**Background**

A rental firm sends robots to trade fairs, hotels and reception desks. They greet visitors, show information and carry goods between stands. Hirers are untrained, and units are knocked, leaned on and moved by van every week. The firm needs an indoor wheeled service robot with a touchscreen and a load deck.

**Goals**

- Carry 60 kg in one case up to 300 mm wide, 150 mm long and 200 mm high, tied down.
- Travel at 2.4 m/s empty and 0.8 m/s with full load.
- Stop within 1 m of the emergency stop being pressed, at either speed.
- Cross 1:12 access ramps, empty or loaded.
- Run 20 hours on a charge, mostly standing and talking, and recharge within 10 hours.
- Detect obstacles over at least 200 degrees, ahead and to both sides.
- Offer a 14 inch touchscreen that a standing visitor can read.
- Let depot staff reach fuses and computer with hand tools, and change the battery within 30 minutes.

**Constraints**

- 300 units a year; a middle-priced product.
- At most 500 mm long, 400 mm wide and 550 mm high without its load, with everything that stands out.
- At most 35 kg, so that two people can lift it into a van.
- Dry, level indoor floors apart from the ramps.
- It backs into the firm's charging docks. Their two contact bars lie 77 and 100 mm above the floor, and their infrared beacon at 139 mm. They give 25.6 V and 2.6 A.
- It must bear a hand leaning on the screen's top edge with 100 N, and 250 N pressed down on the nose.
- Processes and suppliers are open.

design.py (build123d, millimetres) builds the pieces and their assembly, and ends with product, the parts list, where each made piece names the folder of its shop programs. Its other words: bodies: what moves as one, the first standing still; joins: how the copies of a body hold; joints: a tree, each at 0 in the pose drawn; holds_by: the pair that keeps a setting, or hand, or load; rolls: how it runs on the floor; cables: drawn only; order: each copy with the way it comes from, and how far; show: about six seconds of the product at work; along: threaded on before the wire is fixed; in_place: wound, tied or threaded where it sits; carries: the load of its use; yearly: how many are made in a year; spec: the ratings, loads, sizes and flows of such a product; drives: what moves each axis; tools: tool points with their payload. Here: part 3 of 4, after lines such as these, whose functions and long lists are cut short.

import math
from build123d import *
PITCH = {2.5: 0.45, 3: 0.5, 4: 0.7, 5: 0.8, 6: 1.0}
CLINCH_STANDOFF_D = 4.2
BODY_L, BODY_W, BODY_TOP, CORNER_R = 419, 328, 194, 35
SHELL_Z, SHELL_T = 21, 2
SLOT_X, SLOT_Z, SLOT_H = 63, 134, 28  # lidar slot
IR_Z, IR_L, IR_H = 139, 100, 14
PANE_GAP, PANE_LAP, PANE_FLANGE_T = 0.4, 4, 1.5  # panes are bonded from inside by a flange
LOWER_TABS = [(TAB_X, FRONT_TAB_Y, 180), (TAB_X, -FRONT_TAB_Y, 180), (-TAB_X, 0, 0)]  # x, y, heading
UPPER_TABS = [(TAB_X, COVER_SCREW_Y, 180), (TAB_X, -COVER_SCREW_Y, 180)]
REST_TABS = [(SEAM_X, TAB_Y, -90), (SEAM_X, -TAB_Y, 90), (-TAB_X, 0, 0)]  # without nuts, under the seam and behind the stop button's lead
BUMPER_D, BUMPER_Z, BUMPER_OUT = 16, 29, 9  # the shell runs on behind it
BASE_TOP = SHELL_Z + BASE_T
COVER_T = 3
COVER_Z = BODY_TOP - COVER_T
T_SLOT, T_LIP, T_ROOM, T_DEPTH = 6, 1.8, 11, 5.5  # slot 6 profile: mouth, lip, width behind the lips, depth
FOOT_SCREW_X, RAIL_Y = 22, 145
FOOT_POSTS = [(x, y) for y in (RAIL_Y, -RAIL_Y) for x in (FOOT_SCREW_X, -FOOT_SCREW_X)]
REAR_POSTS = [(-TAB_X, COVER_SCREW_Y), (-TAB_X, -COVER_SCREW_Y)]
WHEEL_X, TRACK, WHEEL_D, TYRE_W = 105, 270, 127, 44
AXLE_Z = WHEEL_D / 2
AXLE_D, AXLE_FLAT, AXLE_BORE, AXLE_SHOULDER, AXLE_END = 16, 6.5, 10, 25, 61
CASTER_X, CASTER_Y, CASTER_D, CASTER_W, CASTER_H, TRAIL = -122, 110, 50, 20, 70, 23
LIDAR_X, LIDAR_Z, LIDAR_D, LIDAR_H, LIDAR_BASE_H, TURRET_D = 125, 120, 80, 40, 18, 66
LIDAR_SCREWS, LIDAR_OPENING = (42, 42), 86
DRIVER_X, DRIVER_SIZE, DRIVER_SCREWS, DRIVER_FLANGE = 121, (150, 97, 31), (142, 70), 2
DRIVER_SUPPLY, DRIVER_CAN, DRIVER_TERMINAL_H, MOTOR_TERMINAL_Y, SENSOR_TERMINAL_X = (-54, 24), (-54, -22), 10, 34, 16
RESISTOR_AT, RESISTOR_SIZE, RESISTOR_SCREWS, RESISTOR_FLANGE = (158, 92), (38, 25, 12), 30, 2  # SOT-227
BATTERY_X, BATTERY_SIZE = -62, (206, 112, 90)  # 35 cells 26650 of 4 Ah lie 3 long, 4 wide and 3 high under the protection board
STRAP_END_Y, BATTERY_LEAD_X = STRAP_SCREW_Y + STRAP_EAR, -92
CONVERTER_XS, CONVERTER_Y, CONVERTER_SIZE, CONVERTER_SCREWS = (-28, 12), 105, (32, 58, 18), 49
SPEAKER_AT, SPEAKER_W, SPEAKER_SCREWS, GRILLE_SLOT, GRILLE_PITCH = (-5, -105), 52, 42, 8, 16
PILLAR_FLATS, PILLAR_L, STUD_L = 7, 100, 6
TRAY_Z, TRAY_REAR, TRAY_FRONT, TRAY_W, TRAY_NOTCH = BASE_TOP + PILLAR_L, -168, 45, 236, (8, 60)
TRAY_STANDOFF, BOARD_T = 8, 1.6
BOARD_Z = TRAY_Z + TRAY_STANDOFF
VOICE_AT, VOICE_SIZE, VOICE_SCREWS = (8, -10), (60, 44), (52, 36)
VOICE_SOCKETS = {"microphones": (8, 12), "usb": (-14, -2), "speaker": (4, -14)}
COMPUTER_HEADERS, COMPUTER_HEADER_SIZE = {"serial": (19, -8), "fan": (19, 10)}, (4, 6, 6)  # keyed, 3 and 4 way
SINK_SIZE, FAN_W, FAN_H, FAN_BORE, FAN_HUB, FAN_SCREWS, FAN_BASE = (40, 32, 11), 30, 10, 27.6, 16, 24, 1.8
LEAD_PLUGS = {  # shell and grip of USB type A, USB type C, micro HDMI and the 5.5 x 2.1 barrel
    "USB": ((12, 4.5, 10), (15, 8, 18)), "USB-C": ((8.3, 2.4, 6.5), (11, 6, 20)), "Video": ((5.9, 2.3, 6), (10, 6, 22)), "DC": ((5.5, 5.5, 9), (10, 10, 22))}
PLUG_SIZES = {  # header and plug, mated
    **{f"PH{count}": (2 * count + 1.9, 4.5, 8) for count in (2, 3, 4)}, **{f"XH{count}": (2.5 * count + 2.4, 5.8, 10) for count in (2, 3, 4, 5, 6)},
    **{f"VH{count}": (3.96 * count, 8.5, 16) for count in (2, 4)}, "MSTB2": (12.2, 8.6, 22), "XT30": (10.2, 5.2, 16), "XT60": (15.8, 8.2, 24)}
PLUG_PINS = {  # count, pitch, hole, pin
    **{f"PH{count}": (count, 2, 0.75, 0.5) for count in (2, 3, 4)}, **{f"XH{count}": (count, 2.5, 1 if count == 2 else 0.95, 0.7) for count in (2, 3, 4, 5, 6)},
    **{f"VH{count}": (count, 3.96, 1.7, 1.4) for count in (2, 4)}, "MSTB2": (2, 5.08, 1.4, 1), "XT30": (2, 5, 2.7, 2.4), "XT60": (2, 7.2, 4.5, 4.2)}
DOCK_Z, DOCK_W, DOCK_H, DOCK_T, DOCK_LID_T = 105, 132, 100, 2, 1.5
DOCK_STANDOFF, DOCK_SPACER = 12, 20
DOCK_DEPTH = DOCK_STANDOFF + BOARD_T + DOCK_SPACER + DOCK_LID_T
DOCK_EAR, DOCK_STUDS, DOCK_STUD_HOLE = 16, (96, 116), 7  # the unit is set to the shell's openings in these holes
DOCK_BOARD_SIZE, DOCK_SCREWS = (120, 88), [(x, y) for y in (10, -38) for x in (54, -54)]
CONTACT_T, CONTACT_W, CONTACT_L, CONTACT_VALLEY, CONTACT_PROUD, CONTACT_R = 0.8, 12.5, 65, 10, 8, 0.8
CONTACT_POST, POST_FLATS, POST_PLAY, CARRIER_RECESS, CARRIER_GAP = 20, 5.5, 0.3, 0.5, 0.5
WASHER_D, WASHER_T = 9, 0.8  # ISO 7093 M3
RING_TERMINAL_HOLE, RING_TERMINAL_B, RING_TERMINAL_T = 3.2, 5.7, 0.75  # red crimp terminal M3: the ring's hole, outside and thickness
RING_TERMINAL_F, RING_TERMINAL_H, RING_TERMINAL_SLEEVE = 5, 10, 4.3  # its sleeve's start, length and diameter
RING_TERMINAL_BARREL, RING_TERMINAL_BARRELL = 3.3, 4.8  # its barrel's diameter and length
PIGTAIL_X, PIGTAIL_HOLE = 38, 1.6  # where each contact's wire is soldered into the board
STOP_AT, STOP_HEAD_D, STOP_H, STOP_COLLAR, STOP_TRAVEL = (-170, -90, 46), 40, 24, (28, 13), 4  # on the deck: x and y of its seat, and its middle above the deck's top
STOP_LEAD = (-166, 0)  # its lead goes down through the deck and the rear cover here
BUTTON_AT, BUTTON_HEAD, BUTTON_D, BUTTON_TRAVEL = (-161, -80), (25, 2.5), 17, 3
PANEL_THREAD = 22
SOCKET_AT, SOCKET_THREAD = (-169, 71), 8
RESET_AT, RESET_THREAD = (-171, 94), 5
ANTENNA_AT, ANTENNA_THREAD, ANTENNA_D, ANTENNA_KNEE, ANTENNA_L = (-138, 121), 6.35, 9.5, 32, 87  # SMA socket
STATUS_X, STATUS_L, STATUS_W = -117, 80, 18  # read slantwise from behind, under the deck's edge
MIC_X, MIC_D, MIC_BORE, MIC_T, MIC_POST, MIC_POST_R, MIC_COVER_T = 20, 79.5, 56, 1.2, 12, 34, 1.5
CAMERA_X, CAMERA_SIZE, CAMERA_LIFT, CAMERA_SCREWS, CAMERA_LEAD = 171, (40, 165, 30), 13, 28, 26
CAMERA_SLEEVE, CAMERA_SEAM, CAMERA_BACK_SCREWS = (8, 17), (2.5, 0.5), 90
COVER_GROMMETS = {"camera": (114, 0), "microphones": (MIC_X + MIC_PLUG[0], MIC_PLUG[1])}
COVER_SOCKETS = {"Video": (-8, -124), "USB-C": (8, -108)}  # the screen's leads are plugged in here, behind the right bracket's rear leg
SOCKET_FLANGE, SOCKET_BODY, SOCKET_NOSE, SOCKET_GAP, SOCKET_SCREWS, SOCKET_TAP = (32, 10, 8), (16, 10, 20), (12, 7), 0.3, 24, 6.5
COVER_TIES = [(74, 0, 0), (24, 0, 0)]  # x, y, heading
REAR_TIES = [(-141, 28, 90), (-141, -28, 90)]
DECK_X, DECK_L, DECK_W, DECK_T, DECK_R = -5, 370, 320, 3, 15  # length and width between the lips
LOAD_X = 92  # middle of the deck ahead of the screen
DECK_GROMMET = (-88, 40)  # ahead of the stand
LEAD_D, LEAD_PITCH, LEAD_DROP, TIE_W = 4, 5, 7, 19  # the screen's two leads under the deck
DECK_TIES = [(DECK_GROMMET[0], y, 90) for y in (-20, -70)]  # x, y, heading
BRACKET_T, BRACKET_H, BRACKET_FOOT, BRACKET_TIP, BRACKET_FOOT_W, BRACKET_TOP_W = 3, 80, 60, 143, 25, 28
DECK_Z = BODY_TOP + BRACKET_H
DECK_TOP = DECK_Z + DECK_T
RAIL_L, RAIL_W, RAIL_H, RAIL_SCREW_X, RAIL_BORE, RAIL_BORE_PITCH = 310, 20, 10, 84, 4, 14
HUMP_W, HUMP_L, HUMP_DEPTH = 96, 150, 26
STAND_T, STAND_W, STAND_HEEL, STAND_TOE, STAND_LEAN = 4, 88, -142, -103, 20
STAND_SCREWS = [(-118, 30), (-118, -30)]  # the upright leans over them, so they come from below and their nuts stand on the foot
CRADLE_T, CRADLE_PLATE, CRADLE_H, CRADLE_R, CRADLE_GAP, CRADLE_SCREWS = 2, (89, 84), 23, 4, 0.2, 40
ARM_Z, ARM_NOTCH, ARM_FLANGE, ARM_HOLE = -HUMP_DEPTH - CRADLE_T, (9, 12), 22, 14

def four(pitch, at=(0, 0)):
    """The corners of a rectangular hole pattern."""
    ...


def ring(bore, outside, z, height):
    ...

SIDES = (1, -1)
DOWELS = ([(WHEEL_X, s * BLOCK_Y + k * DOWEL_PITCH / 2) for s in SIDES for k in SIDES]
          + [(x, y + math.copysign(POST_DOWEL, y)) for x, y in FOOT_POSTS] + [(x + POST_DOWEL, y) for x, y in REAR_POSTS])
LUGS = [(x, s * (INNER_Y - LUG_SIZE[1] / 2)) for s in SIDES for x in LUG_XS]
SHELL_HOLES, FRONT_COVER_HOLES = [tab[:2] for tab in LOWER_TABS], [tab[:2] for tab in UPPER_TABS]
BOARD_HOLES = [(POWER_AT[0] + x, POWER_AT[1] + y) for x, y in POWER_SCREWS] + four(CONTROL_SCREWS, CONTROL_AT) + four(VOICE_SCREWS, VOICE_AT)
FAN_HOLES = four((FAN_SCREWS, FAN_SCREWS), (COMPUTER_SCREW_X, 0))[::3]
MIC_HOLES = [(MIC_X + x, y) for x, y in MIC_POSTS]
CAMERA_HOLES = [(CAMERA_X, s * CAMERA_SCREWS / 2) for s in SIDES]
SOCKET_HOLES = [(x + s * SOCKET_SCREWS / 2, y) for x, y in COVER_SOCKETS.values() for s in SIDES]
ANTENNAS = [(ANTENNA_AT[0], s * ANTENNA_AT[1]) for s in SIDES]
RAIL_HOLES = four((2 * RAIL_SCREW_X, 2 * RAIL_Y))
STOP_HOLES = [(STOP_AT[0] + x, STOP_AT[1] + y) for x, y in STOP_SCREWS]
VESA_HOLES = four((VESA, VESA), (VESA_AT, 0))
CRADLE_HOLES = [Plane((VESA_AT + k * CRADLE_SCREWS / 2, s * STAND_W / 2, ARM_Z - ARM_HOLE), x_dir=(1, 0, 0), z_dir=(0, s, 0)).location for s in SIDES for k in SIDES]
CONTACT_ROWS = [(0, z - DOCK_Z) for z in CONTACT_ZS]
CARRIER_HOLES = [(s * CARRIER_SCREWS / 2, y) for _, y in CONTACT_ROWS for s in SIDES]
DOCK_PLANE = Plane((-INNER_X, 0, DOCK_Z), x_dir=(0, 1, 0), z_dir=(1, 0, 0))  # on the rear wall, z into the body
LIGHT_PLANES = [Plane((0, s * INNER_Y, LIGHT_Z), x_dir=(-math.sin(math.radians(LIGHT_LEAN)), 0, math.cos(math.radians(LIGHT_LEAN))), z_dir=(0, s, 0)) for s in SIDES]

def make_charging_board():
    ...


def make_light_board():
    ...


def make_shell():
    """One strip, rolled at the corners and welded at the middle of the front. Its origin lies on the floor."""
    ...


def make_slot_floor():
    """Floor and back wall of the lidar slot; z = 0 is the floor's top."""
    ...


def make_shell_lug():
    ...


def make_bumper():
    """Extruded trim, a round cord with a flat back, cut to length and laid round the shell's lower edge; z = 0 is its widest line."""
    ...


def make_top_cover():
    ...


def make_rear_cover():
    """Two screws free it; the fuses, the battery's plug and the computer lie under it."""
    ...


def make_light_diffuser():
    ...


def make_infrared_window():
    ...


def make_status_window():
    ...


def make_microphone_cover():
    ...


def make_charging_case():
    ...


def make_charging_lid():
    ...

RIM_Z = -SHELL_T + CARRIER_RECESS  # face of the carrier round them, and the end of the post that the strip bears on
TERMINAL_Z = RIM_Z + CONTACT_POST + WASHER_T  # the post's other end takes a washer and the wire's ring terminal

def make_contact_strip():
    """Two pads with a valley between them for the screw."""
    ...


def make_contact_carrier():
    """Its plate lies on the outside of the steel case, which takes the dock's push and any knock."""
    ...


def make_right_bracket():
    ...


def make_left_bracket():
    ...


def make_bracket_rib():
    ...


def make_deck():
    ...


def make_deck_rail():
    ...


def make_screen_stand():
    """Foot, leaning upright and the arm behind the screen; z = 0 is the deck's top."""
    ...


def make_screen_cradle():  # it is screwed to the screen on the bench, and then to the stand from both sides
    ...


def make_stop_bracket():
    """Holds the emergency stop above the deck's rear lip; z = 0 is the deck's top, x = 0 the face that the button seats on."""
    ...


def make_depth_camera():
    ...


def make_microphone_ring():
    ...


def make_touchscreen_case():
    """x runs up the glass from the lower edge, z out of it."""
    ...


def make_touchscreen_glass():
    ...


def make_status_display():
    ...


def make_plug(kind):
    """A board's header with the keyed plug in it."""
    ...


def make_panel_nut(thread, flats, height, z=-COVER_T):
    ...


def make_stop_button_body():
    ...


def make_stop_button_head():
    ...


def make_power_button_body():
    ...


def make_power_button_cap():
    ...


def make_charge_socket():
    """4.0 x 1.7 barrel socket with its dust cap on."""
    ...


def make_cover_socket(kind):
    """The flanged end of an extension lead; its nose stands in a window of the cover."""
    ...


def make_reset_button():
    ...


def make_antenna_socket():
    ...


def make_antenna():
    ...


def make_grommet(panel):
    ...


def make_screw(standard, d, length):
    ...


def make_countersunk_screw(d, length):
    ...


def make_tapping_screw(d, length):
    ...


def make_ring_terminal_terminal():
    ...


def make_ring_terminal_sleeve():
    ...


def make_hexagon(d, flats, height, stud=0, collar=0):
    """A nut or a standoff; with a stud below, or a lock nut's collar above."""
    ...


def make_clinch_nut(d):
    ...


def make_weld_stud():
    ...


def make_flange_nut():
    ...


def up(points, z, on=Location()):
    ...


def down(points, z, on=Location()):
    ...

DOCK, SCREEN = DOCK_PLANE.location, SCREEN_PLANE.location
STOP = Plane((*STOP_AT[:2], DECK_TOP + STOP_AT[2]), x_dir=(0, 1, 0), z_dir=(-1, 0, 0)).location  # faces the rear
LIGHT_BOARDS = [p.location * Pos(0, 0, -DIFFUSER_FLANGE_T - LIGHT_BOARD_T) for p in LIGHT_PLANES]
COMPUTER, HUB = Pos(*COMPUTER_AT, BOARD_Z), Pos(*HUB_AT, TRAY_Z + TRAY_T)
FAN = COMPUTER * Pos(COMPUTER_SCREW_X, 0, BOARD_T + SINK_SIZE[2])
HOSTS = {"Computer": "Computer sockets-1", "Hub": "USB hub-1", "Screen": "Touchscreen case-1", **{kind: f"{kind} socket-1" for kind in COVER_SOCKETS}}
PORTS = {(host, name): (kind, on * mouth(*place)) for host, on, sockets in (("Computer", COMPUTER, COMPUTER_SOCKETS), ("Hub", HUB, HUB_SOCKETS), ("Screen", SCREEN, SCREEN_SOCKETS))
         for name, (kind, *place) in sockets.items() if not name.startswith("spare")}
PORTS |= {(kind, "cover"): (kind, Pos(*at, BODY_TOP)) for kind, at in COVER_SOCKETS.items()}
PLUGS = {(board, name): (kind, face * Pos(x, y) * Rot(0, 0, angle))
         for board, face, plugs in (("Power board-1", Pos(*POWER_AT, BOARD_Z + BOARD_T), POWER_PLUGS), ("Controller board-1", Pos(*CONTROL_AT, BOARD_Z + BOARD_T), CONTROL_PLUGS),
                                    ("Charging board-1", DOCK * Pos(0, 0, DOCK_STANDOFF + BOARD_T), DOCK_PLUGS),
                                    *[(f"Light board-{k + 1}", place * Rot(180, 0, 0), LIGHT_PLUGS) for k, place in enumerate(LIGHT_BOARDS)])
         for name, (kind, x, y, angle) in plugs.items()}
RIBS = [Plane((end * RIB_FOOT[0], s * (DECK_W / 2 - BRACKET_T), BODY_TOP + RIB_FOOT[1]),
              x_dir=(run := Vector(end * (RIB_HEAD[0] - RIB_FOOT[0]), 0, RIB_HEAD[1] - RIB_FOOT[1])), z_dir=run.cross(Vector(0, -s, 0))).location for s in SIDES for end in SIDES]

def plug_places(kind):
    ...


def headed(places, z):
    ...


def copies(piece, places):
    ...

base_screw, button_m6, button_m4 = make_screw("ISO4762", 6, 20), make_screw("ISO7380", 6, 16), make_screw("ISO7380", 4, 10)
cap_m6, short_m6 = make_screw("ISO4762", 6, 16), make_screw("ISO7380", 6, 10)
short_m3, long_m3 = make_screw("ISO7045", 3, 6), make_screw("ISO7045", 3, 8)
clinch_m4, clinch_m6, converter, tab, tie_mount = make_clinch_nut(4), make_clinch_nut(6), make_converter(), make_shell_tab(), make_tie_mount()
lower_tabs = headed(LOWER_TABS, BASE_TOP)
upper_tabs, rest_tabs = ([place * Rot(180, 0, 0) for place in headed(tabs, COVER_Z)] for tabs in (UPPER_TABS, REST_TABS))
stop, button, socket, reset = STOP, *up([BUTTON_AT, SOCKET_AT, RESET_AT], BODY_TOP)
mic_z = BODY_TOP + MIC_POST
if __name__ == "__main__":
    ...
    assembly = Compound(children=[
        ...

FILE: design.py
        *copies(make_plug("XH6"), plug_places("XH6")),  # XH6 plug
        *copies(make_plug("VH2"), plug_places("VH2")),  # VH2 plug
        *copies(make_plug("VH4"), plug_places("VH4")),  # VH4 plug
        *copies(make_plug("MSTB2"), plug_places("MSTB2")),  # MSTB2 plug
        *copies(make_plug("XT30"), plug_places("XT30")),  # XT30 plug
        *copies(make_plug("XT60"), plug_places("XT60")),  # XT60 plug
        Location() * make_shell(),  # Shell-1
        Pos(0, 0, SLOT_Z) * make_slot_floor(),  # Slot floor-1
        *copies(tab, lower_tabs + upper_tabs + rest_tabs),  # Shell tab
        *copies(clinch_m6, [place * Pos(0, 0, SHELL_T) for place in lower_tabs + upper_tabs]),  # Tab nut
        *copies(cap_m6, down(SHELL_HOLES, SHELL_Z)),  # Shell screw
        *copies(make_shell_lug(), up(LUGS, BASE_TOP)),  # Shell lug
        *copies(make_screw("ISO4762", 4, 16), down(LUGS, SHELL_Z)),  # Lug screw
        Pos(0, 0, BUMPER_Z) * make_bumper(),  # Bumper-1
        *copies(make_light_diffuser(), [plane.location for plane in LIGHT_PLANES]),  # Light diffuser
        *copies(make_light_board(), LIGHT_BOARDS),  # Light board
        DOCK * Pos(0, IR_Z - DOCK_Z) * Rot(180, 0, 0) * make_infrared_window(),  # Infrared window-1
        *copies(make_weld_stud(), up(four(DOCK_STUDS), 0, DOCK)),  # Weld stud
        DOCK * make_charging_case(),  # Charging case-1
        *copies(make_flange_nut(), up(four(DOCK_STUDS), DOCK_T, DOCK)),  # Case nut
        *copies(ring(3, CLINCH_STANDOFF_D, 0, DOCK_STANDOFF), up(DOCK_SCREWS, 0, DOCK)),  # Case standoff
        DOCK * Pos(0, 0, DOCK_STANDOFF) * make_charging_board(),  # Charging board-1
        *copies(make_hexagon(3, POST_FLATS, CONTACT_POST), up(CONTACT_ROWS, RIM_Z, DOCK)),  # Contact post
        *copies(ring(3.2, WASHER_D, 0, WASHER_T), up(CONTACT_ROWS, TERMINAL_Z - WASHER_T, DOCK)),  # Contact washer
        *copies(make_ring_terminal_terminal(), up(CONTACT_ROWS, TERMINAL_Z, DOCK)),  # Ring terminal
        *copies(make_ring_terminal_sleeve(), up(CONTACT_ROWS, TERMINAL_Z, DOCK)),  # Ring terminal sleeve
        *copies(short_m3, up(CONTACT_ROWS, TERMINAL_Z + RING_TERMINAL_T, DOCK)),  # Contact post screw
        *copies(make_contact_carrier(), up(CONTACT_ROWS, 0, DOCK)),  # Contact carrier
        *copies(make_tapping_screw(2.9, 9.5), up(CARRIER_HOLES, DOCK_T, DOCK)),  # Carrier screw
        *copies(make_contact_strip(), up(CONTACT_ROWS, 0, DOCK)),  # Contact strip
        *copies(short_m3, down(CONTACT_ROWS, RIM_Z - CONTACT_T, DOCK)),  # Contact screw
        *copies(make_hexagon(3, 5.5, DOCK_SPACER, stud=STUD_L), up(DOCK_SCREWS, DOCK_STANDOFF + BOARD_T, DOCK)),  # Lid standoff
        DOCK * Pos(0, 0, DOCK_DEPTH - DOCK_LID_T) * make_charging_lid(),  # Charging lid-1
        *copies(short_m3, up(DOCK_SCREWS, DOCK_DEPTH, DOCK)),  # Lid screw
        Pos(0, 0, COVER_Z) * make_top_cover(),  # Top cover-1
        Pos(0, 0, COVER_Z) * make_rear_cover(),  # Rear cover-1
        *copies(button_m6, up(REAR_POSTS, BODY_TOP)),  # Rear cover screw
        *copies(short_m6, up(FRONT_COVER_HOLES, BODY_TOP)),  # Front cover screw
        *copies(make_grommet(COVER_T), up([*COVER_GROMMETS.values(), STOP_LEAD], BODY_TOP)),  # Cover grommet
        Pos(*COVER_SOCKETS["Video"], BODY_TOP) * make_cover_socket("Video"),  # Video socket-1
        Pos(*COVER_SOCKETS["USB-C"], BODY_TOP) * make_cover_socket("USB-C"),  # USB-C socket-1
        *copies(long_m3, up(SOCKET_HOLES, BODY_TOP)),  # Socket screw
        stop * make_stop_button_body(),  # Emergency stop body-1
        stop * make_stop_button_head(),  # Emergency stop head-1
        stop * make_panel_nut(PANEL_THREAD, 25, 3),  # Emergency stop nut-1
        button * make_power_button_body(),  # Power button body-1
        button * make_power_button_cap(),  # Power button cap-1
        button * make_panel_nut(PANEL_THREAD, 25, 3),  # Power button nut-1
        socket * make_charge_socket(),  # Charge socket-1
        socket * make_panel_nut(SOCKET_THREAD, 10, 2.5),  # Charge socket nut-1
        reset * make_reset_button(),  # Reset button-1
        reset * make_panel_nut(RESET_THREAD, 8, 2.5),  # Reset button nut-1
        *copies(make_antenna_socket(), up(ANTENNAS, BODY_TOP)),  # Antenna socket
        *copies(make_panel_nut(ANTENNA_THREAD, 8, 2.5, z=2.5), up(ANTENNAS, BODY_TOP)),  # Antenna nut
        *copies(make_antenna(), up(ANTENNAS, BODY_TOP)),  # Antenna
        Pos(STATUS_X, 0, COVER_Z) * Rot(0, 0, 90) * make_status_window(),  # Status window-1
        Pos(STATUS_X, 0, COVER_Z - PANE_FLANGE_T) * Rot(0, 0, 90) * make_status_display(),  # Status display-1
        *copies(make_hexagon(3, 5.5, MIC_POST), up(MIC_HOLES, BODY_TOP)),  # Microphone standoff
        Pos(MIC_X, 0, mic_z) * make_microphone_ring(),  # Microphone ring-1
        Pos(MIC_X, 0, mic_z + MIC_T) * make_microphone_cover(),  # Microphone cover-1
        *copies(long_m3, down(MIC_HOLES, COVER_Z) + up(MIC_HOLES, mic_z + MIC_T + MIC_COVER_T)),  # Microphone screw
        Pos(CAMERA_X, 0, BODY_TOP) * make_depth_camera(),  # Depth camera-1
        *copies(long_m3, down(CAMERA_HOLES, COVER_Z)),  # Camera screw
        Pos(0, DECK_W / 2, BODY_TOP) * make_left_bracket(),  # Left bracket-1
        Pos(0, -DECK_W / 2, BODY_TOP) * make_right_bracket(),  # Right bracket-1
        *copies(make_bracket_rib(), RIBS),  # Bracket rib
        *copies(cap_m6, up(FOOT_POSTS, BODY_TOP + BRACKET_T)),  # Bracket screw
        Pos(0, 0, DECK_Z) * make_deck(),  # Deck-1
        *copies(make_grommet(DECK_T), up([DECK_GROMMET, STOP_LEAD], DECK_TOP)),  # Deck grommet
        *copies(tie_mount, headed(DECK_TIES, DECK_Z) + headed(COVER_TIES + REAR_TIES, COVER_Z)),  # Tie mount
        *copies(make_deck_rail(), up([(0, s * RAIL_Y) for s in SIDES], DECK_TOP)),  # Deck rail
        *copies(make_countersunk_screw(4, 14), up(RAIL_HOLES, DECK_TOP + RAIL_H - T_DEPTH)),  # Rail screw
        *copies(clinch_m4, down(RAIL_HOLES, DECK_Z - BRACKET_T)),  # Rail nut
        Pos(0, 0, DECK_TOP) * make_screen_stand(),  # Screen stand-1
        *copies(make_clinch_nut(5), up(STAND_SCREWS, DECK_TOP + STAND_T)),  # Stand nut
        *copies(make_screw("ISO7380", 5, 12), down(STAND_SCREWS, DECK_Z)),  # Stand screw
        Pos(*STOP_AT[:2], DECK_TOP) * make_stop_bracket(),  # Stop bracket-1
        *copies(clinch_m4, up(STOP_HOLES, DECK_TOP + COVER_T)),  # Stop bracket nut
        *copies(button_m4, down(STOP_HOLES, DECK_Z)),  # Stop bracket screw
        SCREEN * make_touchscreen_case(),  # Touchscreen case-1
        SCREEN * make_touchscreen_glass(),  # Touchscreen glass-1
        SCREEN * make_screen_cradle(),  # Screen cradle-1

        *copies(button_m4, down(VESA_HOLES, ARM_Z, SCREEN)),  # Screen screw
        *copies(button_m4, [SCREEN * hole * Pos(0, 0, CRADLE_GAP + CRADLE_T) for hole in CRADLE_HOLES]),  # Cradle screw
    ])


# ==== Product

def n(name, *numbers):
    return [f"{name}-{k}" for k in numbers]


def all_of(name, count):
    return n(name, *range(1, count + 1))


def made(name, material, finish, **more):
    return {name: {"folder": name.lower().replace(" ", "_"), "material": material, "finish": finish, **more}}


def unit(bought, parts):
    """The parts of one bought unit, each as name: (material, finish, grams, thread, ...)."""
    return {name: {"bought": bought, "material": material, "finish": finish, "grams": grams, **({"threads": threads} if threads else {})}
            for name, (material, finish, grams, *threads) in parts.items()}


def standard(bought, *names):
    return {name: {"bought": bought, "finish": "zinc steel"} for name in names}


def thread(d, z0, z1, at=(0, 0), male=False, pitch=None):
    return {"male": male, "d": d, "pitch": pitch or PITCH[d], "from": [*at, z0], "to": [*at, z1]}


def put(names, way=None, travel=40):
    return {"put": [names] if isinstance(names, str) else names, **({"from": list(way), "travel": travel} if way else {})}


def group(name, *steps):
    return {"group": name, "steps": list(steps)}


def lead(d, colour, *corners):
    """A cable along straight runs between the corners, which it rounds at four diameters where there is room."""
    corners = [Vector(c) for c in corners]
    runs = [b - a for a, b in zip(corners, corners[1:])]
    ways = [run.normalized() for run in runs]
    wants = [0, *(4 * d * math.tan(math.radians(a.get_angle(b)) / 2) for a, b in zip(ways, ways[1:])), 0]
    shares = [min(1, run.length / max(a + b, 1e-6)) for run, a, b in zip(runs, wants, wants[1:])]
    points = [(corners[0], ways[0])]
    for k in range(1, len(runs)):
        back = wants[k] * min(shares[k - 1], shares[k])
        points += [(corners[k] - ways[k - 1] * back, ways[k - 1]), (corners[k] + ways[k] * back, ways[k])]
    points.append((corners[-1], ways[-1]))
    points = [p for p, before in zip(points, [None, *points]) if not before or (p[0] - before[0]).length > 0.5]
    return {"d": d, "finish": f"{colour} rubber", "through": [["chassis", [round(v, 2) for v in at], [round(v, 3) for v in way]] for at, way in points]}


def plug_top(board, name, pin=0):
    kind, place = PLUGS[board + ("" if board[-1].isdigit() else " board-1"), name]
    return (place * Pos(pin, 0, PLUG_SIZES[kind][2])).position


def rise(point, z):
    """From a point straight up or down to the level z."""
    return [Vector(point), Vector(*tuple(point)[:2], z)]


def drop(point, z):
    return rise(point, z)[::-1]


def plug_end(host, name, out=0):
    """Where the lead leaves a moulded plug, or a point further out along it."""
    kind, place = PORTS[host, name]
    return (place * Pos(0, 0, LEAD_PLUGS[kind][1][2] + out)).position


def from_port(host, name, z):
    """Out of a plug in the computer or the hub, and up to the level z."""
    return [plug_end(host, name), *rise(plug_end(host, name, 13), z)]


def to_port(host, name, z):
    return from_port(host, name, z)[::-1]


def voice_socket(name):
    return Vector(*VOICE_AT, BOARD_Z + BOARD_T + PLUG_SIZES["XH4"][2]) + Vector(VOICE_SOCKETS[name])


def computer_header(name):
    return (COMPUTER * Pos(*COMPUTER_HEADERS[name], BOARD_T + COMPUTER_HEADER_SIZE[2])).position


def converter_end(k, side):
    return Vector(CONVERTER_XS[k] + 8 * side, CONVERTER_Y + 17, BASE_TOP + CONVERTER_SIZE[2])


def driver_top(at, shift=0):
    return Vector(DRIVER_X + at[0], at[1] + shift, BASE_TOP + DRIVER_SIZE[2] + DRIVER_TERMINAL_H)


def motor_lead(side, off_centre, terminal_x):
    """Out of the hollow axle and up onto the driver."""
    z = BASE_TOP + DRIVER_SIZE[2] + DRIVER_TERMINAL_H / 2
    return [(WHEEL_X + off_centre, side * (TRACK / 2 - 4), AXLE_Z), (WHEEL_X + off_centre, side * (TRACK / 2 - AXLE_END - 8), AXLE_Z),
            (terminal_x, side * (MOTOR_TERMINAL_Y + 14), z), (terminal_x, side * MOTOR_TERMINAL_Y, z)]


def resistor_lead(s):
    """One core from the power board, over the left axle cap to a terminal of the brake resistor."""
    plug = plug_top("Power", "resistor", -s * PLUG_PINS["MSTB2"][1] / 2)
    terminal = (RESISTOR_AT[0], RESISTOR_AT[1] + s * RESISTOR_SIZE[1] / 4, BASE_TOP + RESISTOR_SIZE[2])
    return [*rise(plug, 171), *rise((RISER_X, plug.Y - 4, 171), 102), *drop(terminal, 102)]


def light_lead(k, side, s, pin):
    """One core from a light board, between the posts and over the tray's edge to the controller."""
    start, y = plug_top(f"Light board-{k}", "light", pin), s * (131 + pin)
    return [start, *rise((start.X, y, start.Z), 156 + pin), (-70, y, 156 + pin), *drop(plug_top("Controller", f"{side} light", pin), 164 + pin)]


def contact_lead(y):
    """From a contact's ring terminal into the charging board."""
    level = TERMINAL_Z + RING_TERMINAL_BARREL / 2
    return [DOCK_PLANE.from_local_coords(p) for p in ((RING_TERMINAL_F + RING_TERMINAL_H, y, level), (PIGTAIL_X, y, level), (PIGTAIL_X, y, DOCK_STANDOFF + BOARD_T))]


def screen_lead(kind, apart):
    """From the screen down behind the stand, through the deck's grommet and ties, and along the right bracket's rear leg to its socket in the cover."""
    x, y, level, socket = DECK_GROMMET[0] + apart, DECK_GROMMET[1], DECK_Z - LEAD_DROP, plug_end(kind, "cover")
    return [plug_end("Screen", kind), plug_end("Screen", kind, 22), (x, y + 14, 335), (x, y, 300), (x, y, level - 7), (x, y - 38, level), (x, socket.Y + 10, level),
            (socket.X - 38, socket.Y, 238), plug_end(kind, "cover", 12), socket]


def from_socket(kind, z):
    """Out of a socket under the top cover, and down to the level z."""
    return rise((*COVER_SOCKETS[kind], COVER_Z - SOCKET_BODY[2]), z)


RISER_X = (TRAY_FRONT + SLOT_X - SHELL_T) / 2  # leads climb between the tray and the slot's back wall
DOCK_RISER_X = TRAY_REAR - 0.5  # and between the charging unit and the battery
LOOP_Z = 70  # the spare length of the sockets' leads hangs down to here, between the posts and the right caster's riser
TIE_Z, TIE_XS = COVER_Z - LEAD_DROP, [REAR_TIES[0][0] - s * LEAD_PITCH / 2 for s in SIDES]
HUB_FIXED = ["Hub motor axle", "Hub motor stator", "Hub motor windings", "Hub motor Hall board", "Hub motor encoder", "Hub bearing 6003 inner ring", "Hub bearing 6001 inner ring"]
HUB_TURNING = ["Hub motor rotor shell", "Hub motor rotor magnets", "Hub motor cover", "Hub motor cover screws", "Hub motor encoder ring", "Hub bearing 6003 outer ring",
               "Hub bearing 6001 outer ring", "Tyre"]
NAMED_SIDES = [(1, "left", 1), (2, "right", -1)]
PLUG_COPIES = [(f"{kind} plug-{k + 1}", board) for kind in PLUG_SIZES for k, board in enumerate(b for (b, _), (of, _) in PLUGS.items() if of == kind)]
PORT_COPIES = {port: f"{kind} plug-{k + 1}" for kind in LEAD_PLUGS for k, port in enumerate(port for port, (of, _) in PORTS.items() if of == kind)}
TRAY_PORTS = [("Computer", "hub"), ("Computer", "supply"), ("Hub", "voice"), ("Hub", "lidar"), ("Hub", "computer"), ("Hub", "supply")]
COVER_PORTS = [("Computer", "camera"), ("Computer", "screen"), ("Hub", "screen")]  # for the leads that hang from the top cover
TABS, TAB_NUTS = len(LOWER_TABS + UPPER_TABS + REST_TABS), len(LOWER_TABS + UPPER_TABS)
ABOVE, BELOW, AHEAD, BEHIND = (0, 0, 1), (0, 0, -1), (1, 0, 0), (-1, 0, 0)
SHEET, STEEL, MILD_STEEL, WHITE = "aluminium 5052-H32", "steel DC01", "mild steel S235", "white paint"


def plugs_on(board):
    return [plug for plug, on in PLUG_COPIES if on == board]


def plug_in(ports):
    return [{"put": [PORT_COPIES[port]], "path": [[round(v) for v in 11 * Plane(PORTS[port][1]).z_dir], [0, 0, 70]]} for port in ports]


def pressed(name, hosts):
    return [[f"{name}-{k + 1}", host, "press"] for k, host in enumerate(hosts)]


product = {
    "name": "Wheeled indoor service robot with touchscreen and load deck",
    "yearly": 300,
    "pieces": {
        **made("Base plate", MILD_STEEL, "dark grey paint"), **made("Post", "aluminium 6063-T6", "aluminium"), **made("Skid", "acetal (POM)", "black plastic"),
        **made("Axle block", "aluminium 6061-T6", "aluminium"), **made("Axle cap", "aluminium 6061-T6", "aluminium"),
        **made("Caster riser", STEEL, "zinc steel"), **made("Lidar shelf", STEEL, "zinc steel"), **made("Battery tray", STEEL, "zinc steel"),
        **made("Front strap", STEEL, "zinc steel"), **made("Rear strap", STEEL, "zinc steel"), **made("Battery pad", "foam", "black foam"), **made("Electronics tray", STEEL, "zinc steel"),
        **made("Power board", "FR4", "green plastic"), **made("Controller board", "FR4", "green plastic"), **made("Charging board", "FR4", "green plastic"),
        **made("Light board", "FR4", "white plastic"),
        **made("Shell", SHEET, WHITE), **made("Slot floor", SHEET, WHITE), **made("Shell tab", SHEET, WHITE), **made("Top cover", SHEET, WHITE), **made("Rear cover", SHEET, WHITE),
        **made("Shell lug", "aluminium 6063-T6", WHITE),
        # The two black windows are filter acrylic: one passes infrared, the other the display's light
        **made("Light diffuser", "acrylic", "#2df08a plastic"),
        **made("Infrared window", "acrylic", "black plastic"), **made("Status window", "acrylic", "black plastic"), **made("Microphone cover", "acrylic", "clear"),
        **made("Charging case", MILD_STEEL, "zinc steel"), **made("Charging lid", STEEL, "zinc steel"),
        **made("Contact strip", "brass C260", "nickel"), **made("Contact carrier", "PA12", "white plastic"),
        **made("Left bracket", MILD_STEEL, WHITE), **made("Right bracket", MILD_STEEL, WHITE), **made("Bracket rib", MILD_STEEL, WHITE),
        **made("Deck", MILD_STEEL, WHITE), **made("Deck rail", "aluminium 6063-T6", "aluminium"), **made("Screen stand", MILD_STEEL, WHITE),
        **made("Screen cradle", MILD_STEEL, WHITE), **made("Stop bracket", MILD_STEEL, WHITE),
        **unit("extruded rubber trim, D section 16 x 9, sold by the metre, cut to 1460", {"Bumper": ("rubber NBR", "dark grey rubber", 204)}),
        **unit("brushless hub motor 5 inch, 24 V 130 W, 3.5 N m rated, 10 N m peak, Hall sensors, encoder 4096", {
            "Hub motor axle": ("steel", "blackened steel", 110), "Hub motor stator": ("electrical steel", "steel", 520), "Hub motor windings": ("copper", "copper", 340),
            "Hub motor Hall board": ("FR4", "green plastic", 4), "Hub motor encoder": ("FR4", "green plastic", 5),
            "Hub bearing 6003 inner ring": ("bearing steel", "steel", 13), "Hub bearing 6003 outer ring": ("bearing steel", "steel", 26),
            "Hub bearing 6001 inner ring": ("bearing steel", "steel", 7), "Hub bearing 6001 outer ring": ("bearing steel", "steel", 15),
            "Hub motor rotor magnets": ("steel", "nickel", 215), "Hub motor rotor shell": ("aluminium", "black paint", 310), "Hub motor cover": ("aluminium", "aluminium", 105),
            "Hub motor cover screws": ("steel", "blackened steel", 4), "Hub motor encoder ring": ("ferrite", "dark grey plastic", 12), "Tyre": ("rubber", "black rubber", 175)}),
        **unit("2 inch swivel caster, plate 60 x 60, black rubber wheel 50 x 20, 40 kg", {
            "Caster plate": ("zinc steel", "zinc steel", 86), "Caster fork": ("zinc steel", "zinc steel", 93), "Caster wheel": ("rubber", "black rubber", 33)}),
        **unit("battery pack LiFePO4 7S5P 22.4 V 20 Ah, with 30 A common-port protection board and thermistor", {"Battery": ("lithium cells", "blue plastic", 3600)}),
        **unit("two-channel brushless servo driver 24 V, 15 A and 30 A peak a channel, CAN, with a stop input", {
            "Motor driver": ("aluminium", "black paint", 410), "Motor driver terminals": ("PA6", "green plastic", 20)}),
        **unit("thick-film brake resistor SOT-227, 3 ohm, 200 W", {"Brake resistor": ("copper", "black plastic", 30)}),  # on a bare seat of the base, with heat-conducting paste
        **unit("DC-DC converter 24 V to 5 V 5 A, potted", {"Converter 5 V": ("aluminium", "aluminium", 55)}),
        **unit("DC-DC converter 24 V to 12 V 3 A, potted", {"Converter 12 V": ("aluminium", "aluminium", 55)}),
        **unit("full-range loudspeaker 52 x 52 x 30, 4 ohm, 5 W", {"Loudspeaker": ("steel", "blackened steel", 110)}),
        **unit("time-of-flight lidar scanner 80 x 40, 30 m, 12 Hz, 5 V 2 W, with motor and encoder", {
            "Lidar base": ("aluminium", "black paint", 140, *[thread(3, 0, 8, p) for p in four(LIDAR_SCREWS)]), "Lidar turret": ("PC", "black plastic", 60)}),
        **unit("single-board computer 85 x 56, quad-core, 8 GB, 5 V 10 W", {
            "Computer": ("FR4", "green plastic", 30), "Computer sockets": ("steel", "nickel", 16),
            "Computer heat sink": ("aluminium", "black paint", 22, *[thread(3, BOARD_T + SINK_SIZE[2], BOARD_T + SINK_SIZE[2] - 6, p) for p in FAN_HOLES])}),
        **unit("axial fan 30 x 30 x 10 with brushless motor, 5 V 0.7 W, 7 m3/h", {"Fan frame": ("PBT", "black plastic", 5.2), "Fan rotor": ("PBT", "dark grey plastic", 3.6)}),
        **unit("voice and noise-reduction board 5 V 0.3 A, with amplifier", {"Voice board": ("FR4", "blue plastic", 22)}),
        **unit("powered USB hub, type C upstream and four type A downstream, 12 V 2 A", {"USB hub": ("aluminium", "black paint", 60)}),
        **unit("USB type A plug, moulded on its lead", {"USB plug": ("PVC", "black plastic", 5)}),
        **unit("USB type C plug, 5 A, moulded on its lead", {"USB-C plug": ("PVC", "black plastic", 3)}),
        **unit("micro HDMI plug, moulded on its lead", {"Video plug": ("PVC", "black plastic", 3)}),
        **{name: part for kind, sold_as in (("Video", "micro HDMI"), ("USB-C", "USB type C")) for name, part in unit(f"{sold_as} panel socket with two M3 inserts, moulded on its lead", {
            f"{kind} socket": ("PVC", "black plastic", 7, *[thread(3, -COVER_T, -COVER_T - SOCKET_TAP, (s * SOCKET_SCREWS / 2, 0)) for s in SIDES])}).items()},
        **unit("DC barrel plug 5.5 x 2.1, 3 A, moulded on its lead", {"DC plug": ("PVC", "black plastic", 4)}),
        **{f"{kind} plug": {"bought": f"JST {series} header with keyed plug, {PLUG_PINS[kind][0]} way, {amps} A", "material": "PA6", "finish": "white plastic",
                            "grams": round(grams * PLUG_PINS[kind][0], 1)}
           for series, amps, grams in (("PH", 2, 0.15), ("XH", 3, 0.23), ("VH", 10, 0.75)) for kind in PLUG_SIZES if kind.startswith(series)},
        **unit("pluggable terminal block with keyed header, pitch 5.08, 2 way, 12 A", {"MSTB2 plug": ("PA6", "green plastic", 4.5)}),
        **unit("XT30 connector pair, keyed, 15 A", {"XT30 plug": ("PA6", "yellow plastic", 2)}),
        **unit("XT60 connector pair, keyed, 30 A", {"XT60 plug": ("PA6", "yellow plastic", 7)}),
        **unit("emergency stop button 22 mm, 40 mm head, metal collar, twist release, 1 NO + 1 NC, 5 A", {
            "Emergency stop body": ("stainless steel 304", "chrome", 45, thread(PANEL_THREAD, 0, -14, male=True, pitch=1)), "Emergency stop head": ("aluminium", "#d8261c paint", 18),
            "Emergency stop nut": ("nickel brass", "nickel", 5, thread(PANEL_THREAD, -COVER_T, -COVER_T - 3, pitch=1))}),
        **unit("latching power button 22 mm, stainless, flat head, 5 A", {
            "Power button body": ("stainless steel 304", "stainless steel", 29, thread(PANEL_THREAD, 0, -16, male=True, pitch=1)),
            "Power button cap": ("stainless steel 304", "stainless steel", 5), "Power button nut": ("nickel brass", "nickel", 5, thread(PANEL_THREAD, -COVER_T, -COVER_T - 3, pitch=1))}),
        **unit("DC barrel socket, panel 4.0 x 1.7, M8, 30 V 5 A, with dust cap", {
            "Charge socket": ("PA6", "black plastic", 4, thread(SOCKET_THREAD, 0, -12, male=True, pitch=0.75)),
            "Charge socket nut": ("nickel brass", "nickel", 1, thread(SOCKET_THREAD, -COVER_T, -COVER_T - 2.5, pitch=0.75))}),
        **unit("miniature panel push button 5 mm, momentary, 0.1 A", {
            "Reset button": ("nickel brass", "nickel", 2, thread(RESET_THREAD, 0, -14, male=True, pitch=0.5)),
            "Reset button nut": ("nickel brass", "nickel", 0.6, thread(RESET_THREAD, -COVER_T, -COVER_T - 2.5, pitch=0.5))}),
        **unit("SMA bulkhead socket with nut and coaxial lead", {
            "Antenna socket": ("brass", "brass", 4, thread(ANTENNA_THREAD, 9, -COVER_T, male=True, pitch=0.7)), "Antenna nut": ("brass", "brass", 0.5, thread(ANTENNA_THREAD, 2.5, 0, pitch=0.7))}),
        **unit("folding Wi-Fi antenna 2.4 and 5 GHz, SMA", {"Antenna": ("TPE", "black plastic", 10, thread(ANTENNA_THREAD, 4.5, 9, pitch=0.7))}),
        **unit("OLED display module 76 x 20, I2C, 3.3 V 0.1 W", {"Status display": ("FR4", "blue plastic", 9)}),
        **unit("six-microphone ring board 79.5 mm, 3.3 V", {"Microphone ring": ("FR4", "black plastic", 7.1)}),
        **unit("depth camera 165 mm, 640 x 480, USB, 5 V 2.4 W", {
            "Depth camera": ("ABS", "black plastic", 310, *[thread(3, 0, 7, (0, s * CAMERA_SCREWS / 2)) for s in SIDES])}),
        **unit("capacitive touchscreen monitor 14 inch, 1920 x 1080, metal case, VESA 75, 5 V 5 W", {
            "Touchscreen case": ("aluminium", "black paint", 744, *[thread(4, -HUMP_DEPTH, 9 - HUMP_DEPTH, p) for p in VESA_HOLES]), "Touchscreen glass": ("glass", "#1583e0 plastic", 200)}),
        **unit("brass standoff M3 x 20, tapped through", {"Contact post": ("brass", "brass", 3.5, thread(3, 0, CONTACT_POST))}),
        **unit("large or penny washer ISO7093 M3, 9 x 0.8, zinc steel", {"Contact washer": ("mild steel", "zinc steel", 0.35)}),
        **unit("crimp ring terminal M3, red, 0.5-1.5 mm2", {"Ring terminal": ("copper, tinned", "tin", 0.42), "Ring terminal sleeve": ("PVC", "red plastic", 0.08)}),
        **unit("brass standoff M3 x 12, tapped through", {"Microphone standoff": ("brass", "brass", 2.1, thread(3, 0, MIC_POST))}),
        **unit("brass standoff M3 x 20 with a 6 mm stud", {
            "Lid standoff": ("brass", "brass", 4.3, thread(3, DOCK_SPACER, DOCK_SPACER - 7), thread(3, 0, -STUD_L, male=True))}),
        **unit("steel hexagon standoff M4 x 100 with a 6 mm stud", {"Pillar": ("zinc steel", "zinc steel", 33, thread(4, PILLAR_L, PILLAR_L - 9), thread(4, 0, -STUD_L, male=True))}),
        **unit("adhesive cable tie mount 19 x 19, with its tie", {"Tie mount": ("PA6", "white plastic", 1.2)}),
        **unit("weld stud M4 x 8, ISO 13918 PT, aluminium", {"Weld stud": (SHEET, "aluminium", 0.3, thread(4, 1, 8, male=True))}),
        **unit("serrated flange nut M4, DIN 6923", {"Case nut": ("zinc steel", "zinc steel", 1.5, thread(4, 0, 4.6))}),
        **{name: {"bought": f"rubber grommet for a 20 mm hole, 20 x 15, {panel} mm panel", "material": "rubber", "finish": "black rubber", "grams": 1.5}
           for name, panel in (("Cover grommet", COVER_T), ("Deck grommet", DECK_T))},
        # All screws go in with medium thread lock, except those of the rear cover, boards, fan, contacts, sockets, microphone ring and camera.
        # The axle caps' screws take 3 N m, and the skids' only 1 N m, which the acetal bears without creeping.
        "Dowel": {"bought": "ISO2338 5x14"}, **standard("ISO4762 M6x35", "Axle cap screw"),
        **standard("ISO4762 M6x20", "Block screw", "Post screw"), **standard("ISO4762 M6x16", "Riser screw", "Shell screw", "Bracket screw"),
        **standard("ISO7380 M6x10", "Caster screw", "Front cover screw", "Skid screw"), **standard("ISO4762 M4x16", "Lug screw"),
        **standard("TAPPING 2.9x9.5", "Carrier screw"),
        **standard("ISO7380 M6x16", "Rear cover screw"), **standard("ISO10642 M4x14", "Rail screw"), **standard("ISO7380 M5x12", "Stand screw"),
        **standard("ISO7380 M4x10", "Driver screw", "Resistor screw", "Converter screw", "Loudspeaker screw", "Shelf screw", "Strap screw", "Tray screw", "Screen screw", "Cradle screw",
                   "Stop bracket screw"),
        **standard("ISO7045 M3x8", "Lidar screw", "Microphone screw", "Camera screw", "Socket screw"), **standard("ISO7045 M2.5x6", "Computer screw"), **standard("ISO7045 M3x14", "Fan screw"),
        **standard("ISO7045 M3x6", "Board screw", "Hub screw", "Contact screw", "Contact post screw", "Lid screw"),
        **standard("CLINCH M4", "Rail nut", "Strap nut", "Stop bracket nut"), **standard("CLINCH M5", "Stand nut"), **standard("CLINCH M6", "Riser nut", "Caster nut", "Tab nut"), **standard("CLINCH M3", "Hub nut"),
        **standard("STANDOFF M3x8", "Board standoff"), **standard("STANDOFF M2.5x8", "Computer standoff"), **standard("STANDOFF M3x12", "Case standoff"),
    },
    "bodies": {
        "chassis": ["Base plate-1"],
        **{f"{side} wheel": [f"{part}-{k}" for part in HUB_TURNING] for k, side, _ in NAMED_SIDES},
        **{f"{side} caster fork": n("Caster fork", k) for k, side, _ in NAMED_SIDES},
        **{f"{side} caster wheel": n("Caster wheel", k) for k, side, _ in NAMED_SIDES},
        "lidar turret": ["Lidar turret-1"], "fan rotor": ["Fan rotor-1"], "stop head": ["Emergency stop head-1"], "power cap": ["Power button cap-1"],
    },
    "joins": [
        *pressed("Dowel", ["Base plate-1"] * len(DOWELS)), *pressed("Riser nut", n("Caster riser", *[1] * 4, *[2] * 4)), *pressed("Caster nut", n("Caster riser", *[1] * 4, *[2] * 4)),
        *pressed("Board standoff", ["Electronics tray-1"] * len(BOARD_HOLES)), *pressed("Computer standoff", ["Electronics tray-1"] * 4), *pressed("Hub nut", ["Electronics tray-1"] * 2),
        *pressed("Tab nut", all_of("Shell tab", TAB_NUTS)), *pressed("Case standoff", ["Charging case-1"] * 4), *pressed("Stand nut", ["Screen stand-1"] * 2),
        *pressed("Rail nut", ["Left bracket-1"] * 2 + ["Right bracket-1"] * 2), *pressed("Strap nut", all_of("Caster riser", 2)),
        *pressed("Stop bracket nut", ["Stop bracket-1"] * 2),
        *[[plug, HOSTS[host], "press"] for (host, _), plug in PORT_COPIES.items()],  # held by the sockets' springs, and pulled out by hand
        *[[f"Hub motor axle-{k}", f"{part}-{k}", "clamp"] for k in (1, 2) for part in ("Axle cap", "Axle block")],
        # The shell and the brackets are welded before they are coated, and come to the assembly as finished weldments
        *[[part, "Shell-1", "weld"] for part in ["Slot floor-1", *all_of("Shell tab", TABS), *all_of("Shell lug", 4), *all_of("Weld stud", 4)]],  # TIG stitches inside; studs by capacitor discharge
        *[[f"Bracket rib-{k + 1}", f"{side} bracket-1", "weld"] for k, side in enumerate(("Left", "Left", "Right", "Right"))],  # TIG, along the leg and under the top flange
        *[[part, "Shell-1", "glue"] for part in ["Bumper-1", "Infrared window-1", *all_of("Light diffuser", 2)]],  # elastic polyurethane
        ["Status window-1", "Rear cover-1", "glue"],  # elastic polyurethane
        # These are stuck on with adhesive tape, and peel off for a change
        *[[f"Light board-{k}", f"Light diffuser-{k}", "glue"] for k in (1, 2)], ["Status display-1", "Status window-1", "glue"],
        *[[f"Battery pad-{k + 1}", host, "glue"] for k, host in enumerate(("Battery tray-1", "Battery tray-1", "Front strap-1", "Rear strap-1"))],
        *[[f"Tie mount-{k + 1}", host, "glue"] for k, host in enumerate(["Deck-1"] * len(DECK_TIES) + ["Top cover-1"] * len(COVER_TIES) + ["Rear cover-1"] * len(REAR_TIES))],
        *[[plug, board, "solder"] for plug, board in PLUG_COPIES],
        ["Computer sockets-1", "Computer-1", "solder"], ["Computer heat sink-1", "Computer-1", "glue"],  # heat-conducting adhesive
    ],
    "joints": [
        *[{"name": f"{side} wheel", "type": "hinge", "on": "chassis", "moves": f"{side} wheel", "at": [WHEEL_X, s * TRACK / 2, AXLE_Z], "axis": [0, 1, 0]} for _, side, s in NAMED_SIDES],
        *[{"name": f"{side} caster swivel", "type": "hinge", "on": "chassis", "moves": f"{side} caster fork", "at": [CASTER_X, s * CASTER_Y, CASTER_H], "axis": [0, 0, 1]}
          for _, side, s in NAMED_SIDES],
        *[{"name": f"{side} caster wheel", "type": "hinge", "on": f"{side} caster fork", "moves": f"{side} caster wheel", "at": [CASTER_X - TRAIL, s * CASTER_Y, CASTER_D / 2],
           "axis": [0, 1, 0]} for _, side, s in NAMED_SIDES],
        {"name": "lidar scan", "type": "hinge", "on": "chassis", "moves": "lidar turret", "at": [LIDAR_X, 0, LIDAR_Z + LIDAR_BASE_H], "axis": [0, 0, 1]},
        {"name": "fan", "type": "hinge", "on": "chassis", "moves": "fan rotor", "at": list(FAN.position), "axis": [0, 0, 1]},
        {"name": "emergency stop", "type": "slide", "on": "chassis", "moves": "stop head", "at": list((STOP * Pos(0, 0, STOP_H)).position), "axis": [1, 0, 0], "range": [0, STOP_TRAVEL],
         "holds_by": ["Emergency stop head-1", "Emergency stop body-1"]},
        {"name": "power button", "type": "slide", "on": "chassis", "moves": "power cap", "at": [*BUTTON_AT, BODY_TOP], "axis": [0, 0, -1], "range": [0, BUTTON_TRAVEL],
         "holds_by": ["Power button cap-1", "Power button body-1"]},
    ],
    "drives": [
        *[{"joint": f"{side} wheel", "by": [f"Hub motor stator-{k}", f"Hub motor rotor magnets-{k}"], "rated": 3.5, "peak": 10, "speed": 361 * 6} for k, side, _ in NAMED_SIDES],
        {"joint": "lidar scan", "by": ["Lidar base-1", "Lidar turret-1"], "rated": 0.01, "peak": 0.02, "speed": 12 * 360},
        {"joint": "fan", "by": ["Fan frame-1", "Fan rotor-1"], "rated": 0.0003, "peak": 0.0006, "speed": 8500 * 6},
    ],
    "rolls": {"along": [1, 0, 0], "wheels": [[f"{side} {wheel}", f"{tyre}-{k}"] for k, side, _ in NAMED_SIDES for wheel, tyre in (("wheel", "Tyre"), ("caster wheel", "Caster wheel"))]},
    # The load stands on the free part of the deck, ahead of the screen. 60 kg in a box 200 high lift the casters from 1.46 m/s2 on, so ordinary ramps are 0.7 m/s2.
    # If the casters lift, the skids catch the nose at 5.3 degrees, and it falls back; on the skids it stands with 60 kg anywhere on the deck. Full load is for level floors.
    # The controller reads the mass from the drives' current as it starts, and keeps mass x speed under 72 kg m/s: 2.4 m/s empty, 0.8 m/s with 60 kg.
    "tools": [{"on": "Deck-1", "at": [LOAD_X, 0, DECK_TOP], "payload_kg": 60}],
    "carries": [{"on": ["Deck rail-1", "Deck rail-2"], "newtons": 590}, {"on": ["Deck-1"], "newtons": 590}],
    # Supply rails:
    #   battery  22.4 V (25.6 V full); its only lead is two 3.3 mm2 wires and XT60 to the power board, where the 20 A fuse is
    #   drives   22.4 V, behind two 30 A relays in series; the first charges the driver through 10 ohm, the second then bridges that;
    #            two 3.3 mm2 wires and XT60 to the motor driver, which is set to draw 16 A at most
    #   logic    22.4 V, 5 A fuse, switched by the power button; feeds the converters, the controller and the stop button
    #   5 V      5 A converter, by a USB type C plug to the computer (which feeds the depth camera and the fan)
    #   12 V     3 A converter, by a barrel plug to the USB hub (which feeds the screen, the lidar and the voice board)
    #            In the dock, the controller shuts the computer down and then switches both converters off by a transistor on the power board,
    #            until the battery is full or the contacts lose their voltage
    #   charge   25.6 V, 3 A from the socket or 2.6 A from the contacts, each through a diode, then a 5 A fuse, the 20 A fuse and the battery's lead;
    #            a resistor across the contacts drains their diode's leakage
    # Hub motors: a channel of the driver each, by a 3 x 1.5 mm2 phase cable (6 A rated, 17 A peak); Hall sensors and encoder by a second cable. They have no friction brake.
    # Stop button: its NC contact feeds the second relay's coil, the driver's stop input and a timer on the power board; its NO contact reports to the controller.
    #   When the stop is pressed or the power button is switched off, the second relay falls at once and leaves the driver 16 W at most, through the 10 ohm.
    #   The stop input brakes with the rated torque, 110 N: 0.8 m from 2.4 m/s empty, 0.26 m from 0.8 m/s with 60 kg, both within 0.65 s. After 0.7 s the first relay
    #   falls too, and at once if the supply, or the rail behind the 10 ohm, sinks under 18 V. No software is needed for that.
    #   With it falls a third 30 A relay, which lays the brake resistor across the drives' rail. The motors feed it through the diodes of the driver's bridges:
    #   6.4 A and 59 N at 2.4 m/s (within the 0.7 m/s2 ramp, loaded), less as it slows. Only under 2.4 V (0.43 m/s) does a transistor short the rail: 11 A, 1.3 m/s2 with 60 kg.
    #   So switched off and loaded, the robot creeps at 0.35 m/s on a 1:12 slope.
    #   The controller measures the drives' rail, and enables the driver only on a new command, and only if the rail had fallen.
    # Braking returns 230 W and 90 J at most. What the battery doesn't take, a chopper on the power board puts into the brake resistor from 27 V on (9 A, 250 W).
    # Controller: CAN to the driver and the charging board, serial to the computer, I2C to the status display, a switched 5 V output to each light.
    # Lidar (with its motor and encoder) and camera: USB. Microphones and loudspeaker: the voice board. Contacts: a 0.75 mm2 wire each to the charging board.
    # Screen: video from the computer, and supply and touch from the hub, each by an extension lead to a socket in the top cover and a lead from there that stays with the deck.
    # Fan: 5 V 0.14 A from the computer's fan socket; it blows through the heat sink, and the aluminium shell gives the heat to the room.
    # The top cover's leads have the spare length to plug them in with the cover tilted up. The rear cover's spare length is looped into its ties over the tray.
    # The stop button's lead keeps 150 mm spare under the rear cover, so that the cover can be drawn back along it
    "cables": [
        *[lead(3.6, colour, (BATTERY_LEAD_X + pin, BATTERY_SIZE[1] / 2, 104), *rise((BATTERY_LEAD_X + pin, 127 - pin, 104), 177), *drop(plug_top("Power", "battery", pin), 177))
          for colour, pin in (("red", 3.6), ("black", -3.6))],
        *[lead(3.6, colour, *rise(plug_top("Power", "driver", pin), 179), *rise((RISER_X - 3 + pin / 2, 98 - 1.5 * pin, 179), 84 + pin / 2), *drop(driver_top(DRIVER_SUPPLY, -pin), 84 + pin / 2))
          for colour, pin in (("red", 3.6), ("black", -3.6))],
        *[lead(6, "black", *motor_lead(s, -1.8, WHEEL_X - 1.8)) for s in SIDES],  # phases
        *[lead(3.4, "grey", *motor_lead(s, 3.1, DRIVER_X + SENSOR_TERMINAL_X)) for s in SIDES],  # Hall sensors and encoder
        *[lead(2.6, "white", *resistor_lead(s)) for s in SIDES],
        lead(3, "red", *rise(plug_top("Power", "five"), 172), (-100, 64, 172), *drop(converter_end(0, -1), 172)),
        lead(3, "red", *rise(plug_top("Power", "twelve"), 168), *drop(converter_end(1, -1), 168)),
        lead(3.5, "black", *rise(converter_end(0, 1), 176), (-42, -30, 176), (-62, -110, 176), *to_port("Computer", "supply", 168)),
        lead(3, "yellow", *rise(converter_end(1, 1), 186), (-18, 20, 186), (-18, -20, 186), (32, -96, 176), *to_port("Hub", "supply", 162)),
        lead(4, "grey", *rise(plug_top("Power", "link"), 169), *drop(plug_top("Controller", "link"), 169)),
        lead(3, "red", (*BUTTON_AT, BODY_TOP - 35), (-159, -64, BODY_TOP - 35), (TIE_XS[0], -44, TIE_Z), (TIE_XS[0], 50, TIE_Z), *drop(plug_top("Power", "button"), 180)),
        lead(3, "yellow", *rise((STOP_AT[0] + 28, STOP_AT[1], DECK_TOP + STOP_AT[2] - 9), DECK_TOP + 15), *rise((*STOP_LEAD, DECK_TOP + 15), 168), (-146, 0, 168),
             *drop(plug_top("Power", "stop"), 168)),
        lead(3, "red", (*SOCKET_AT, BODY_TOP - 16), *drop(plug_top("Power", "socket"), BODY_TOP - 17)),
        lead(2, "grey", *rise((*RESET_AT, BODY_TOP - 14), 161), (-157, 30, 161), *drop(plug_top("Controller", "reset"), 161)),
        lead(3, "red", plug_top("Charging", "charge"), *rise((DOCK_RISER_X, *tuple(plug_top("Charging", "charge"))[1:]), 170), *drop(plug_top("Power", "dock"), 170)),
        *[lead(2.3, colour, *contact_lead(y)) for colour, (_, y) in zip(("red", "black"), CONTACT_ROWS)],
        lead(3, "grey", plug_top("Charging", "can"), *rise((DOCK_RISER_X, *tuple(plug_top("Charging", "can"))[1:]), 161), *drop(plug_top("Controller", "dock"), 161)),
        lead(3, "grey", *rise(plug_top("Controller", "driver"), 161), *rise((RISER_X, -20, 161), 118), *drop(driver_top(DRIVER_CAN), 90)),
        lead(2.5, "grey", *rise(plug_top("Controller", "computer"), 164), *drop(computer_header("serial"), 164)),
        lead(2, "black", (FAN * Pos(FAN_W / 2, 0, FAN_H - 3)).position, *drop(computer_header("fan"), FAN.position.Z + FAN_H - 3)),
        lead(2.5, "grey", *rise((STATUS_X, STATUS_L / 2 - 12, COVER_Z - PANE_FLANGE_T - 7.5), 172), *drop(plug_top("Controller", "display"), 170)),
        *[lead(1.4, colour, *light_lead(k, side, s, pin)) for k, side, s in NAMED_SIDES for colour, pin in (("red", -1.25), ("black", 1.25))],
        lead(3.5, "black", (LIDAR_X - LIDAR_D / 2, 0, LIDAR_Z + 6), (72, 0, LIDAR_Z + 6), *rise((RISER_X, -40, LIDAR_Z + 6), 166), *to_port("Hub", "lidar", 166)),
        lead(3.5, "black", *rise(voice_socket("usb"), 170), *to_port("Hub", "voice", 170)),
        lead(3.5, "black", *from_port("Computer", "hub", 174), *to_port("Hub", "computer", 174)),
        lead(3.5, "black", (CAMERA_X - CAMERA_SIZE[0] / 2 - CAMERA_SLEEVE[1], 0, BODY_TOP + CAMERA_LEAD), *rise((*COVER_GROMMETS["camera"], BODY_TOP + CAMERA_LEAD), TIE_Z),
             (12, 0, TIE_Z), (-10, 0, 181), (-84, 0, 181), (-84, -44, 181), *to_port("Computer", "camera", 181)),
        lead(3, "white", *rise((*COVER_GROMMETS["microphones"], BODY_TOP + MIC_POST - 6), 166), *drop(voice_socket("microphones"), 166)),
        lead(2.5, "black", (SPEAKER_AT[0], SPEAKER_AT[1] - 20, BASE_TOP + 24), (SPEAKER_AT[0], -136, BASE_TOP + 24), (SPEAKER_AT[0] + 12, -126, 100), (SPEAKER_AT[0] + 12, -126, 152),
             (18, -106, 152), (14, -50, 166), *drop(voice_socket("speaker"), 166)),
        *[lead(LEAD_D, "black", *screen_lead(kind, s * LEAD_PITCH / 2)) for kind, s in (("Video", -1), ("USB-C", 1))],
        lead(LEAD_D, "black", *from_socket("Video", LOOP_Z), *rise((-52, -124, LOOP_Z), 164), *to_port("Computer", "screen", 164)),
        lead(LEAD_D, "black", *from_socket("USB-C", 157), (-38, -108, 157), *rise((-38, -150, 130), LOOP_Z), *rise((-63, -150, LOOP_Z), 183), *to_port("Hub", "screen", 183)),
        lead(1.2, "black", *rise((*ANTENNAS[0], BODY_TOP - 11), 174), (-136, 58, TIE_Z + 4), (TIE_XS[1], 42, TIE_Z), (TIE_XS[1], -40, TIE_Z),
             *drop((COMPUTER * Pos(-36, 14, BOARD_T)).position, 166)),
        lead(1.2, "black", *rise((*ANTENNAS[1], BODY_TOP - 11), 176), *drop((COMPUTER * Pos(-36, 6, BOARD_T)).position, 166)),
    ],
    "order": [
        put("Base plate-1"), put(all_of("Dowel", len(DOWELS)), ABOVE), put(all_of("Axle block", 2), ABOVE), put(all_of("Skid", 2), BELOW),
        *[step for k, side, _ in NAMED_SIDES for step in (
            group(f"{side} caster", put(f"Caster riser-{k}"), put([f"{nut} nut-{4 * k - j}" for nut in ("Riser", "Caster") for j in range(4)], ABOVE), put(f"Strap nut-{k}", BELOW),
                  put([f"Caster {part}-{k}" for part in ("plate", "fork", "wheel")], BELOW, 80), put([f"Caster screw-{4 * k - j}" for j in range(4)], BELOW, 70)),
            put(f"@{side} caster", ABOVE, 90))],
        put(all_of("Post", 6), ABOVE, 60), put(all_of("Block screw", 8) + all_of("Riser screw", 8) + all_of("Post screw", 6) + all_of("Skid screw", 2), BELOW),
        *[put([f"{part}-{k}" for part in HUB_FIXED + HUB_TURNING], ABOVE, 200) for k in (1, 2)],
        put(all_of("Axle cap", 2), ABOVE, 70), put(all_of("Axle cap screw", 8), ABOVE, 80),
        put(["Motor driver-1", "Motor driver terminals-1"], ABOVE, 110), put(["Brake resistor-1", "Converter 5 V-1", "Converter 12 V-1", "Loudspeaker-1"], ABOVE, 170),

        put(all_of("Driver screw", 4) + all_of("Resistor screw", 2) + all_of("Converter screw", 4) + all_of("Loudspeaker screw", 4), ABOVE, 60),
        # The driver is wired now, while its terminals lie open
        group("lidar", put("Lidar shelf-1"), put(["Lidar base-1", "Lidar turret-1"], ABOVE), put(all_of("Lidar screw", 4), BELOW, 100)),
        put("@lidar", ABOVE, 110), put(all_of("Shelf screw", 4), ABOVE, 110),
        put("Battery tray-1", ABOVE, 170), put(n("Battery pad", 1, 2), ABOVE), put("Battery-1", ABOVE, 170),
        *[step for k, end in ((3, "front"), (4, "rear")) for step in (
            group(f"{end} strap", put(f"{end.title()} strap-1"), put(f"Battery pad-{k}", BELOW, 100)), put(f"@{end} strap", ABOVE, 110))],
        put(all_of("Strap screw", 4), ABOVE, 110),
        put(all_of("Pillar", 4), ABOVE, 110),
        *[group(board.lower(), put(f"{board} board-1"), put(plugs_on(f"{board} board-1"), ABOVE)) for board in ("Power", "Controller")],
